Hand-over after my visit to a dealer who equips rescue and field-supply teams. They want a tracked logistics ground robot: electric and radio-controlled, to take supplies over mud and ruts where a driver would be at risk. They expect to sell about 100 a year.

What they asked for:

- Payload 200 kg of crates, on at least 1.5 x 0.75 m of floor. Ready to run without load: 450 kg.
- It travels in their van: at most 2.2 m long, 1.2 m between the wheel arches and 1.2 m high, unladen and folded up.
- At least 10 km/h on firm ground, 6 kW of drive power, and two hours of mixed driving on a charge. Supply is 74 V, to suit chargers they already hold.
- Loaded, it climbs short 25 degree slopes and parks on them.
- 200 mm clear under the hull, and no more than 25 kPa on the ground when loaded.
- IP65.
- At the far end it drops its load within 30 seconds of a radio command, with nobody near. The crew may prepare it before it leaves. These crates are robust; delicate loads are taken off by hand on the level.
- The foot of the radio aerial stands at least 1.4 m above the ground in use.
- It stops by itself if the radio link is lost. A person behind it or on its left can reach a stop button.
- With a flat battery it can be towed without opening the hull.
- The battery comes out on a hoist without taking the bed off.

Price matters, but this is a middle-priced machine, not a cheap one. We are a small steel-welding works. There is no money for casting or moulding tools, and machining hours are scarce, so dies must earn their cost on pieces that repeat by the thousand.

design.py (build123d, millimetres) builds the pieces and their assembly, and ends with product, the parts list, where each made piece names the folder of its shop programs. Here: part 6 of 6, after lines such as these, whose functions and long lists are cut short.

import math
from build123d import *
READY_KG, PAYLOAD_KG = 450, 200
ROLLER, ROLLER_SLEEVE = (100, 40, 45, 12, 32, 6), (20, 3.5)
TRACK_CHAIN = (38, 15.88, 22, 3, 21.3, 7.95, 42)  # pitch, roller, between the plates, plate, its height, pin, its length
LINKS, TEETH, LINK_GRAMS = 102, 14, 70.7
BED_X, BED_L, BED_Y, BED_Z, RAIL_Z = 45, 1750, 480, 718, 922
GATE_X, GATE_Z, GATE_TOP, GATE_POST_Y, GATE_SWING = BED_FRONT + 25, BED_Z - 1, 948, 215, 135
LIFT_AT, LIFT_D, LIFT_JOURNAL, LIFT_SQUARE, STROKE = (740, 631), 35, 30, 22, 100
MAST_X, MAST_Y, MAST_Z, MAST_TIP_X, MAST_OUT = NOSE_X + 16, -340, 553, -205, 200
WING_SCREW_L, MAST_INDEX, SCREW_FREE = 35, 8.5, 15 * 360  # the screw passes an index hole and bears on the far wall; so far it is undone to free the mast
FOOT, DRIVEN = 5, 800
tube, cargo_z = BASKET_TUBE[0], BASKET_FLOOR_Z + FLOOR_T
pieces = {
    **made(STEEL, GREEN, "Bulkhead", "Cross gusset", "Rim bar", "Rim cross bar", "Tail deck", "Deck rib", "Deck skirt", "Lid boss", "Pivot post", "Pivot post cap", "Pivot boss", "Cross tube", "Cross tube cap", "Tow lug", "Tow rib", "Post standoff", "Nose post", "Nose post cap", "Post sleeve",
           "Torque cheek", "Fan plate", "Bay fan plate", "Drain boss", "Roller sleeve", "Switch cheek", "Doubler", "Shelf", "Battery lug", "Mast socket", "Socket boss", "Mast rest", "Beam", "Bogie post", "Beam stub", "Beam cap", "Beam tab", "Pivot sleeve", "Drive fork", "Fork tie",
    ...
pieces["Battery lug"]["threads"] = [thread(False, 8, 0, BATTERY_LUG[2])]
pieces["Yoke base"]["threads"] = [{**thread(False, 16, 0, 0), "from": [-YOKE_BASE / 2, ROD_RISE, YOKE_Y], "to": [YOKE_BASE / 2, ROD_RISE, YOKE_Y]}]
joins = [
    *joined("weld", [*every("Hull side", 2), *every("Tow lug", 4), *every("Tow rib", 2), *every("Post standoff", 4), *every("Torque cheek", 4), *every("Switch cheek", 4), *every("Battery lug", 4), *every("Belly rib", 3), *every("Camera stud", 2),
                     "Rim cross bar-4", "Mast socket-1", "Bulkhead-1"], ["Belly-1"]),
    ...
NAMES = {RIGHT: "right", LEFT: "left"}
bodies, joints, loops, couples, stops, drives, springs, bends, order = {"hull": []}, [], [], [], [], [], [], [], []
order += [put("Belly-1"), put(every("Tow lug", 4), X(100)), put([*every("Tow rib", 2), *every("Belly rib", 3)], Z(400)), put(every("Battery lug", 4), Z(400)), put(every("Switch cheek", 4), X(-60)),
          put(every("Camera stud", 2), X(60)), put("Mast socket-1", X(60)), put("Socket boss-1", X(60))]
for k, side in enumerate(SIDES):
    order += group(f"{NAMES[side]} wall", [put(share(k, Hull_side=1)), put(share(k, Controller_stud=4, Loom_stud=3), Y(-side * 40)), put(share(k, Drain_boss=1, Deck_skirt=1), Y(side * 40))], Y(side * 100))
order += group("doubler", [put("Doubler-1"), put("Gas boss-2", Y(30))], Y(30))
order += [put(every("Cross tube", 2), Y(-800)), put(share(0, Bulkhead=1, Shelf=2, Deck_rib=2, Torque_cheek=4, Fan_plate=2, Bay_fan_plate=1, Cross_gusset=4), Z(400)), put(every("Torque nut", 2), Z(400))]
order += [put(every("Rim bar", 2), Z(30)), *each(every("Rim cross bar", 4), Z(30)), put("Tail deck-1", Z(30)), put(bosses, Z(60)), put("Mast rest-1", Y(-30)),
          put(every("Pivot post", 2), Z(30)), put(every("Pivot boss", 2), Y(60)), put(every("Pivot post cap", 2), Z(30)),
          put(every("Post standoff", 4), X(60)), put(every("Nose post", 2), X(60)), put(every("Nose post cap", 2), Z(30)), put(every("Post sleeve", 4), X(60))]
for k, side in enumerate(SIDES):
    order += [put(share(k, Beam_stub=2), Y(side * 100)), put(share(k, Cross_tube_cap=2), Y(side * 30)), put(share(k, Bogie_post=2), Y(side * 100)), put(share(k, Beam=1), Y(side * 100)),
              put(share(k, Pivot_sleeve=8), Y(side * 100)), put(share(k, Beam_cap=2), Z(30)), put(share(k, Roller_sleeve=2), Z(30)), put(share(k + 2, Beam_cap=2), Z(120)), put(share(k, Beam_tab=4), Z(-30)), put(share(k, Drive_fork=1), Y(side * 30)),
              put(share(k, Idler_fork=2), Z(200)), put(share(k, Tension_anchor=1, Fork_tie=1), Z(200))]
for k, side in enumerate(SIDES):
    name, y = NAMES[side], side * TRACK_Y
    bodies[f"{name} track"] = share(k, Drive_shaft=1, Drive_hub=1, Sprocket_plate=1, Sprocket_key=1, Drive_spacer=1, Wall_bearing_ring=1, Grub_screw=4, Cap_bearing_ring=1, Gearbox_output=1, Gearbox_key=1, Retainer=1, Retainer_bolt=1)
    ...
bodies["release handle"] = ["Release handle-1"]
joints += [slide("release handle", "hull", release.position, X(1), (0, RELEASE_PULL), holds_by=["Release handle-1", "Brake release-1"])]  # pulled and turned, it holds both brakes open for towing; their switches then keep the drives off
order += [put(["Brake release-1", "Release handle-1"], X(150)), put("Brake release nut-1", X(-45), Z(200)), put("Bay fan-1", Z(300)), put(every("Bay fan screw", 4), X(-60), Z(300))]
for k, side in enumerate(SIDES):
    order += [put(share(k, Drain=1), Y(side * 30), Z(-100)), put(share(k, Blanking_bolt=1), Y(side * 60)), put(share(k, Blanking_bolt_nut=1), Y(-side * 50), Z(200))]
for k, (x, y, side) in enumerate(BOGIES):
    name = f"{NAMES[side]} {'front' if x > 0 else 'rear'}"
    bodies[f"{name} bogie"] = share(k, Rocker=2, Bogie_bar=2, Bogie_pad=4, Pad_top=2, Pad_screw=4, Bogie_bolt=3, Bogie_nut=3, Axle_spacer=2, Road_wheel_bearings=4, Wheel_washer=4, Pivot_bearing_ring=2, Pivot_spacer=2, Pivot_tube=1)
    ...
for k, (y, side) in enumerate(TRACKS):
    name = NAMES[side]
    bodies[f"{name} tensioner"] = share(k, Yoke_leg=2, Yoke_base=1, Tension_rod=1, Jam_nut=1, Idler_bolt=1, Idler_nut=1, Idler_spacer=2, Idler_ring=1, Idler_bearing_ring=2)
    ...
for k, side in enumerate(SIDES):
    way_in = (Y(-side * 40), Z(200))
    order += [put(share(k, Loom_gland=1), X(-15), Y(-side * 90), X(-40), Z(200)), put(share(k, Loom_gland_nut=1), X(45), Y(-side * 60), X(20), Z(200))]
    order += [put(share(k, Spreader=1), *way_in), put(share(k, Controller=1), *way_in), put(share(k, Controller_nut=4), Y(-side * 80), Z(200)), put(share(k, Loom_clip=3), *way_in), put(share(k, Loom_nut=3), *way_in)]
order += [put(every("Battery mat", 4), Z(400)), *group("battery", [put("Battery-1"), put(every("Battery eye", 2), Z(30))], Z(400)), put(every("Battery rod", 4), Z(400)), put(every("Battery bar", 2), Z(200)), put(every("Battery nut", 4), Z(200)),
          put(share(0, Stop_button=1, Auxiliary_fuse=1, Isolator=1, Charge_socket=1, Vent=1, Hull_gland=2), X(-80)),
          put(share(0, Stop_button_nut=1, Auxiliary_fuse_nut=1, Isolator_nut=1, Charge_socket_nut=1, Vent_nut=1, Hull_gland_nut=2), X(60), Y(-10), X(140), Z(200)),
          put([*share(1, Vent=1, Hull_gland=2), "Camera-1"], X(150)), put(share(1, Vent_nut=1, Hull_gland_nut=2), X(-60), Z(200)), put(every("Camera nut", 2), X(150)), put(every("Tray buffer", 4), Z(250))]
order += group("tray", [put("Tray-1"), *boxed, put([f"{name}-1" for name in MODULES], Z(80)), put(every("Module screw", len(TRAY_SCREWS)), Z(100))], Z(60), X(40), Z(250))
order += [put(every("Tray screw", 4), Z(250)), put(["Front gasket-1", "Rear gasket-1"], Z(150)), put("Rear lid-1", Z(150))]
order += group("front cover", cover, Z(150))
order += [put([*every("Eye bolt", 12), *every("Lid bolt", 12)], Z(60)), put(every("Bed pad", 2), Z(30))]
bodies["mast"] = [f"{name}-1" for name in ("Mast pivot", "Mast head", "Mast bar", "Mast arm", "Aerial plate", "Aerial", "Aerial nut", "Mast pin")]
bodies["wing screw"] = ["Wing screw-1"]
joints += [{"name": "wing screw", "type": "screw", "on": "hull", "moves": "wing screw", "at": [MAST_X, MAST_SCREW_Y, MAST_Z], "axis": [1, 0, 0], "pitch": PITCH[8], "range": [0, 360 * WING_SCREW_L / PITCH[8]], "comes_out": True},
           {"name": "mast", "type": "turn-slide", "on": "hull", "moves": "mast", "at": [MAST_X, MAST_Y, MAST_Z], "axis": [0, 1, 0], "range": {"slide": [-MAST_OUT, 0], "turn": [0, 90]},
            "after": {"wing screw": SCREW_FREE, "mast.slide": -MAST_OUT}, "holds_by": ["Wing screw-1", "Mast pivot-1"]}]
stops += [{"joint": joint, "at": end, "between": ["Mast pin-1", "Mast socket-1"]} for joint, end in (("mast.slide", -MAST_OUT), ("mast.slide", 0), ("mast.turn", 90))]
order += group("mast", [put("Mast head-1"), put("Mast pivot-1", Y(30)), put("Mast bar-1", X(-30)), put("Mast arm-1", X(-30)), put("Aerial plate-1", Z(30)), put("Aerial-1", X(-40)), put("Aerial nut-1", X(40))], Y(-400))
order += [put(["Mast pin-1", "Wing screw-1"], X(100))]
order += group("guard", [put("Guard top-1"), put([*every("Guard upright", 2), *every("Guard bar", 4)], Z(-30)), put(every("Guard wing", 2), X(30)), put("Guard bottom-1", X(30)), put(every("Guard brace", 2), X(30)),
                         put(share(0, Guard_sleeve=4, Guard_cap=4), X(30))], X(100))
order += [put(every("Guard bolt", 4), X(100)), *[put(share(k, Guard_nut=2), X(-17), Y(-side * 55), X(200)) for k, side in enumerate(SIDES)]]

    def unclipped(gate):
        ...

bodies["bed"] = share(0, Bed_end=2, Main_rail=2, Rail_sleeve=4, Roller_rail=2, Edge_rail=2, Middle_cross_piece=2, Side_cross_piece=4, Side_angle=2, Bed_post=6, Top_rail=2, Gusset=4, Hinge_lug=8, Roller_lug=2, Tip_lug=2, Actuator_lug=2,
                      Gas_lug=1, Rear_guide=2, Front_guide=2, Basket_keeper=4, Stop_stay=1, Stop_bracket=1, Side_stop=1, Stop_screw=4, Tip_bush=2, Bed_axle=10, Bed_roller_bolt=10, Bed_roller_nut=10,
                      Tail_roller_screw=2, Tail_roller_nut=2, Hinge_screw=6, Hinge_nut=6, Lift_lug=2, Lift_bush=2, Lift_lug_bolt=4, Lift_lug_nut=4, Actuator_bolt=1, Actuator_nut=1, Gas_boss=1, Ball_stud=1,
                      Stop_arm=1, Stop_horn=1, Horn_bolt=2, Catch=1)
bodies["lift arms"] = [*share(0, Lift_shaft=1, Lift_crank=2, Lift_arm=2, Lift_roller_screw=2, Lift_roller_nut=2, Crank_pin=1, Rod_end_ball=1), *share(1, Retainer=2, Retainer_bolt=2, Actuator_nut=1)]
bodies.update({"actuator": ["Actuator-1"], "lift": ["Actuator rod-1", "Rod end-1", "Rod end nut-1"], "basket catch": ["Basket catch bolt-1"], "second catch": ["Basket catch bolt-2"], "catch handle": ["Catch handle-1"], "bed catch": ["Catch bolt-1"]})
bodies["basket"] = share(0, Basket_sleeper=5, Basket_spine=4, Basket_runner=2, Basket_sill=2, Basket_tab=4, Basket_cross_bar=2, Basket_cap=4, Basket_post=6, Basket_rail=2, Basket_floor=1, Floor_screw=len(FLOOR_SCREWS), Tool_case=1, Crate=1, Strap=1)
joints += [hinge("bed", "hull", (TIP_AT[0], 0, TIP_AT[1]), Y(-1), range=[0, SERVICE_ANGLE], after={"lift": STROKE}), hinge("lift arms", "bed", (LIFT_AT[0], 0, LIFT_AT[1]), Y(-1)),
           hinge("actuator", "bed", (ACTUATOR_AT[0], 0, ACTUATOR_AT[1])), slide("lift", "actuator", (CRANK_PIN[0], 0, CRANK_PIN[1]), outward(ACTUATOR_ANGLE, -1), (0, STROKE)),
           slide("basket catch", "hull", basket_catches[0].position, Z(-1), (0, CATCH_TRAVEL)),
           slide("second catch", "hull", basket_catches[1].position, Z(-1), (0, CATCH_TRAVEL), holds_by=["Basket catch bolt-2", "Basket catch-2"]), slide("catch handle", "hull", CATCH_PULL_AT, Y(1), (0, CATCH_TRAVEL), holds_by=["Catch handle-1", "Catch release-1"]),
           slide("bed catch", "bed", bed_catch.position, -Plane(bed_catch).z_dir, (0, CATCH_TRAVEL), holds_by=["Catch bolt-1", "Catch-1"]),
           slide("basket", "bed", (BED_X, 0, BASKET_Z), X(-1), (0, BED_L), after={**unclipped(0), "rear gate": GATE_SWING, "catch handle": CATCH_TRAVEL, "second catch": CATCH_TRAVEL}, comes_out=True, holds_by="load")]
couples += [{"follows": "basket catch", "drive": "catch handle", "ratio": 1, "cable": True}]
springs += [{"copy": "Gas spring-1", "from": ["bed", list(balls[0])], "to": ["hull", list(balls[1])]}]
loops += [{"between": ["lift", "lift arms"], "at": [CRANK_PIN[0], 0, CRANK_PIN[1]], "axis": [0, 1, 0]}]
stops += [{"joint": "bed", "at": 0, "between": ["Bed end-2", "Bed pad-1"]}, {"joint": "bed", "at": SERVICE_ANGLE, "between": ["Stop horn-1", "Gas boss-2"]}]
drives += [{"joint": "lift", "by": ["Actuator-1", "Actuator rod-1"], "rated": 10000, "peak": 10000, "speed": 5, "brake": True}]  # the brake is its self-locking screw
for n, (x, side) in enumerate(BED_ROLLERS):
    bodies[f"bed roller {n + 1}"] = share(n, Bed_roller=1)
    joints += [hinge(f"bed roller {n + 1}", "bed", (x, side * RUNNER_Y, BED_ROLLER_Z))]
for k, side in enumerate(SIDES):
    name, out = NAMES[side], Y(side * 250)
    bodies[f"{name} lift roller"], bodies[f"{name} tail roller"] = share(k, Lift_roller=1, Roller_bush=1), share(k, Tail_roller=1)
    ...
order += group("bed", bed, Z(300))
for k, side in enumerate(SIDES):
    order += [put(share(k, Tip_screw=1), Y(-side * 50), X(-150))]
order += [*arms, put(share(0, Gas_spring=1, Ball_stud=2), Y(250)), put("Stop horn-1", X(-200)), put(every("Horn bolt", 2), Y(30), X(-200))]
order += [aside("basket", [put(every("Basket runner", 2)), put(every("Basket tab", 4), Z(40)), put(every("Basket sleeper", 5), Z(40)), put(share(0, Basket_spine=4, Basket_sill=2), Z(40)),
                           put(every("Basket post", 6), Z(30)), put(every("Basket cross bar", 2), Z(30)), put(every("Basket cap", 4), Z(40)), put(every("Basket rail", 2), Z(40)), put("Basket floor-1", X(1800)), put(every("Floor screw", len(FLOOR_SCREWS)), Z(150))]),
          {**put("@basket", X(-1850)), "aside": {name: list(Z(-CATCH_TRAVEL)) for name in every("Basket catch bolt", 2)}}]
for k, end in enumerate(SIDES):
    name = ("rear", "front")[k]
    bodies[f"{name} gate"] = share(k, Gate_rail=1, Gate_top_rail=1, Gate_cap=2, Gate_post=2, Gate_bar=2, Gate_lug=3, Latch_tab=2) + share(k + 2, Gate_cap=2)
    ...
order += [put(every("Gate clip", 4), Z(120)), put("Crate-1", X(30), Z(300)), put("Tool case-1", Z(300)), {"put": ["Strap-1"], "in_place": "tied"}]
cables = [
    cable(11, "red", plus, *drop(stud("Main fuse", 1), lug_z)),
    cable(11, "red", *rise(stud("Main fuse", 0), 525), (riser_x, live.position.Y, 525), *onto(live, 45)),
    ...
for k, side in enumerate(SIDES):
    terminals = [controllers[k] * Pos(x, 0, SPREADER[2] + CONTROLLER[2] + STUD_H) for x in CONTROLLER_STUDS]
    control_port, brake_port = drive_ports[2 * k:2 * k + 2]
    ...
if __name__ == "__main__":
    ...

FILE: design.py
    product = {
        "name": "Tracked logistics ground robot",
        "yearly": 100,
        "pieces": pieces,
        "bodies": bodies,
        "joins": joins,
        "joints": joints,
        "stops": stops,
        "couples": couples,
        "loops": loops,
        "followers": [{"joint": "bed", "between": ["Lift roller-1", "Runway-1"], "toward": -1}, {"joint": "bed catch", "between": ["Catch bolt-1", "Gas boss-2"], "toward": -1}],
        "springs": springs,
        "rolls": {"along": [1, 0, 0], "wheels": [[f"road wheel {n}", f"Road wheel tread-{n}"] for n in range(1, 17)]},  # they run on the cleats, and the tracks push
        "bends": bends,
        "drives": drives,
        "tools": [{"on": "Basket floor-1", "at": [BED_X, 0, cargo_z], "payload_kg": PAYLOAD_KG}],
        "carries": [{"on": ["Basket floor-1"], "newtons": 10 * PAYLOAD_KG}],
        "cables": cables,
        "order": order,
        "show": [{"move": {"roll": DRIVEN, **{f"{name} track": round(360 * DRIVEN / TEETH / TRACK_CHAIN[0]) for name in NAMES.values()},
                           **{f"return roller {n}": round(math.degrees(2 * DRIVEN / ROLLER[0])) for n in range(1, 9)}}, "seconds": 2, "steady": True},
                 {"move": {"wing screw": SCREW_FREE}, "seconds": 0.2}, {"move": {"mast.slide": -MAST_OUT}, "seconds": 0.4}, {"move": {"mast.turn": 90}, "seconds": 0.8}, {"move": {"wing screw": 0}, "seconds": 0.2},
                 {"move": unclipped(0), "seconds": 0.4}, {"move": {"rear gate": GATE_SWING}, "seconds": 0.8}, {"move": {"lift": STROKE}, "seconds": 1.6}, {"move": {"basket": BED_L / 2}, "seconds": 1}],
        "spec": {"grams": 1000 * READY_KG, "volts": 74, "watts": 6000, "ip": 65, "run_hours": 2},
    }
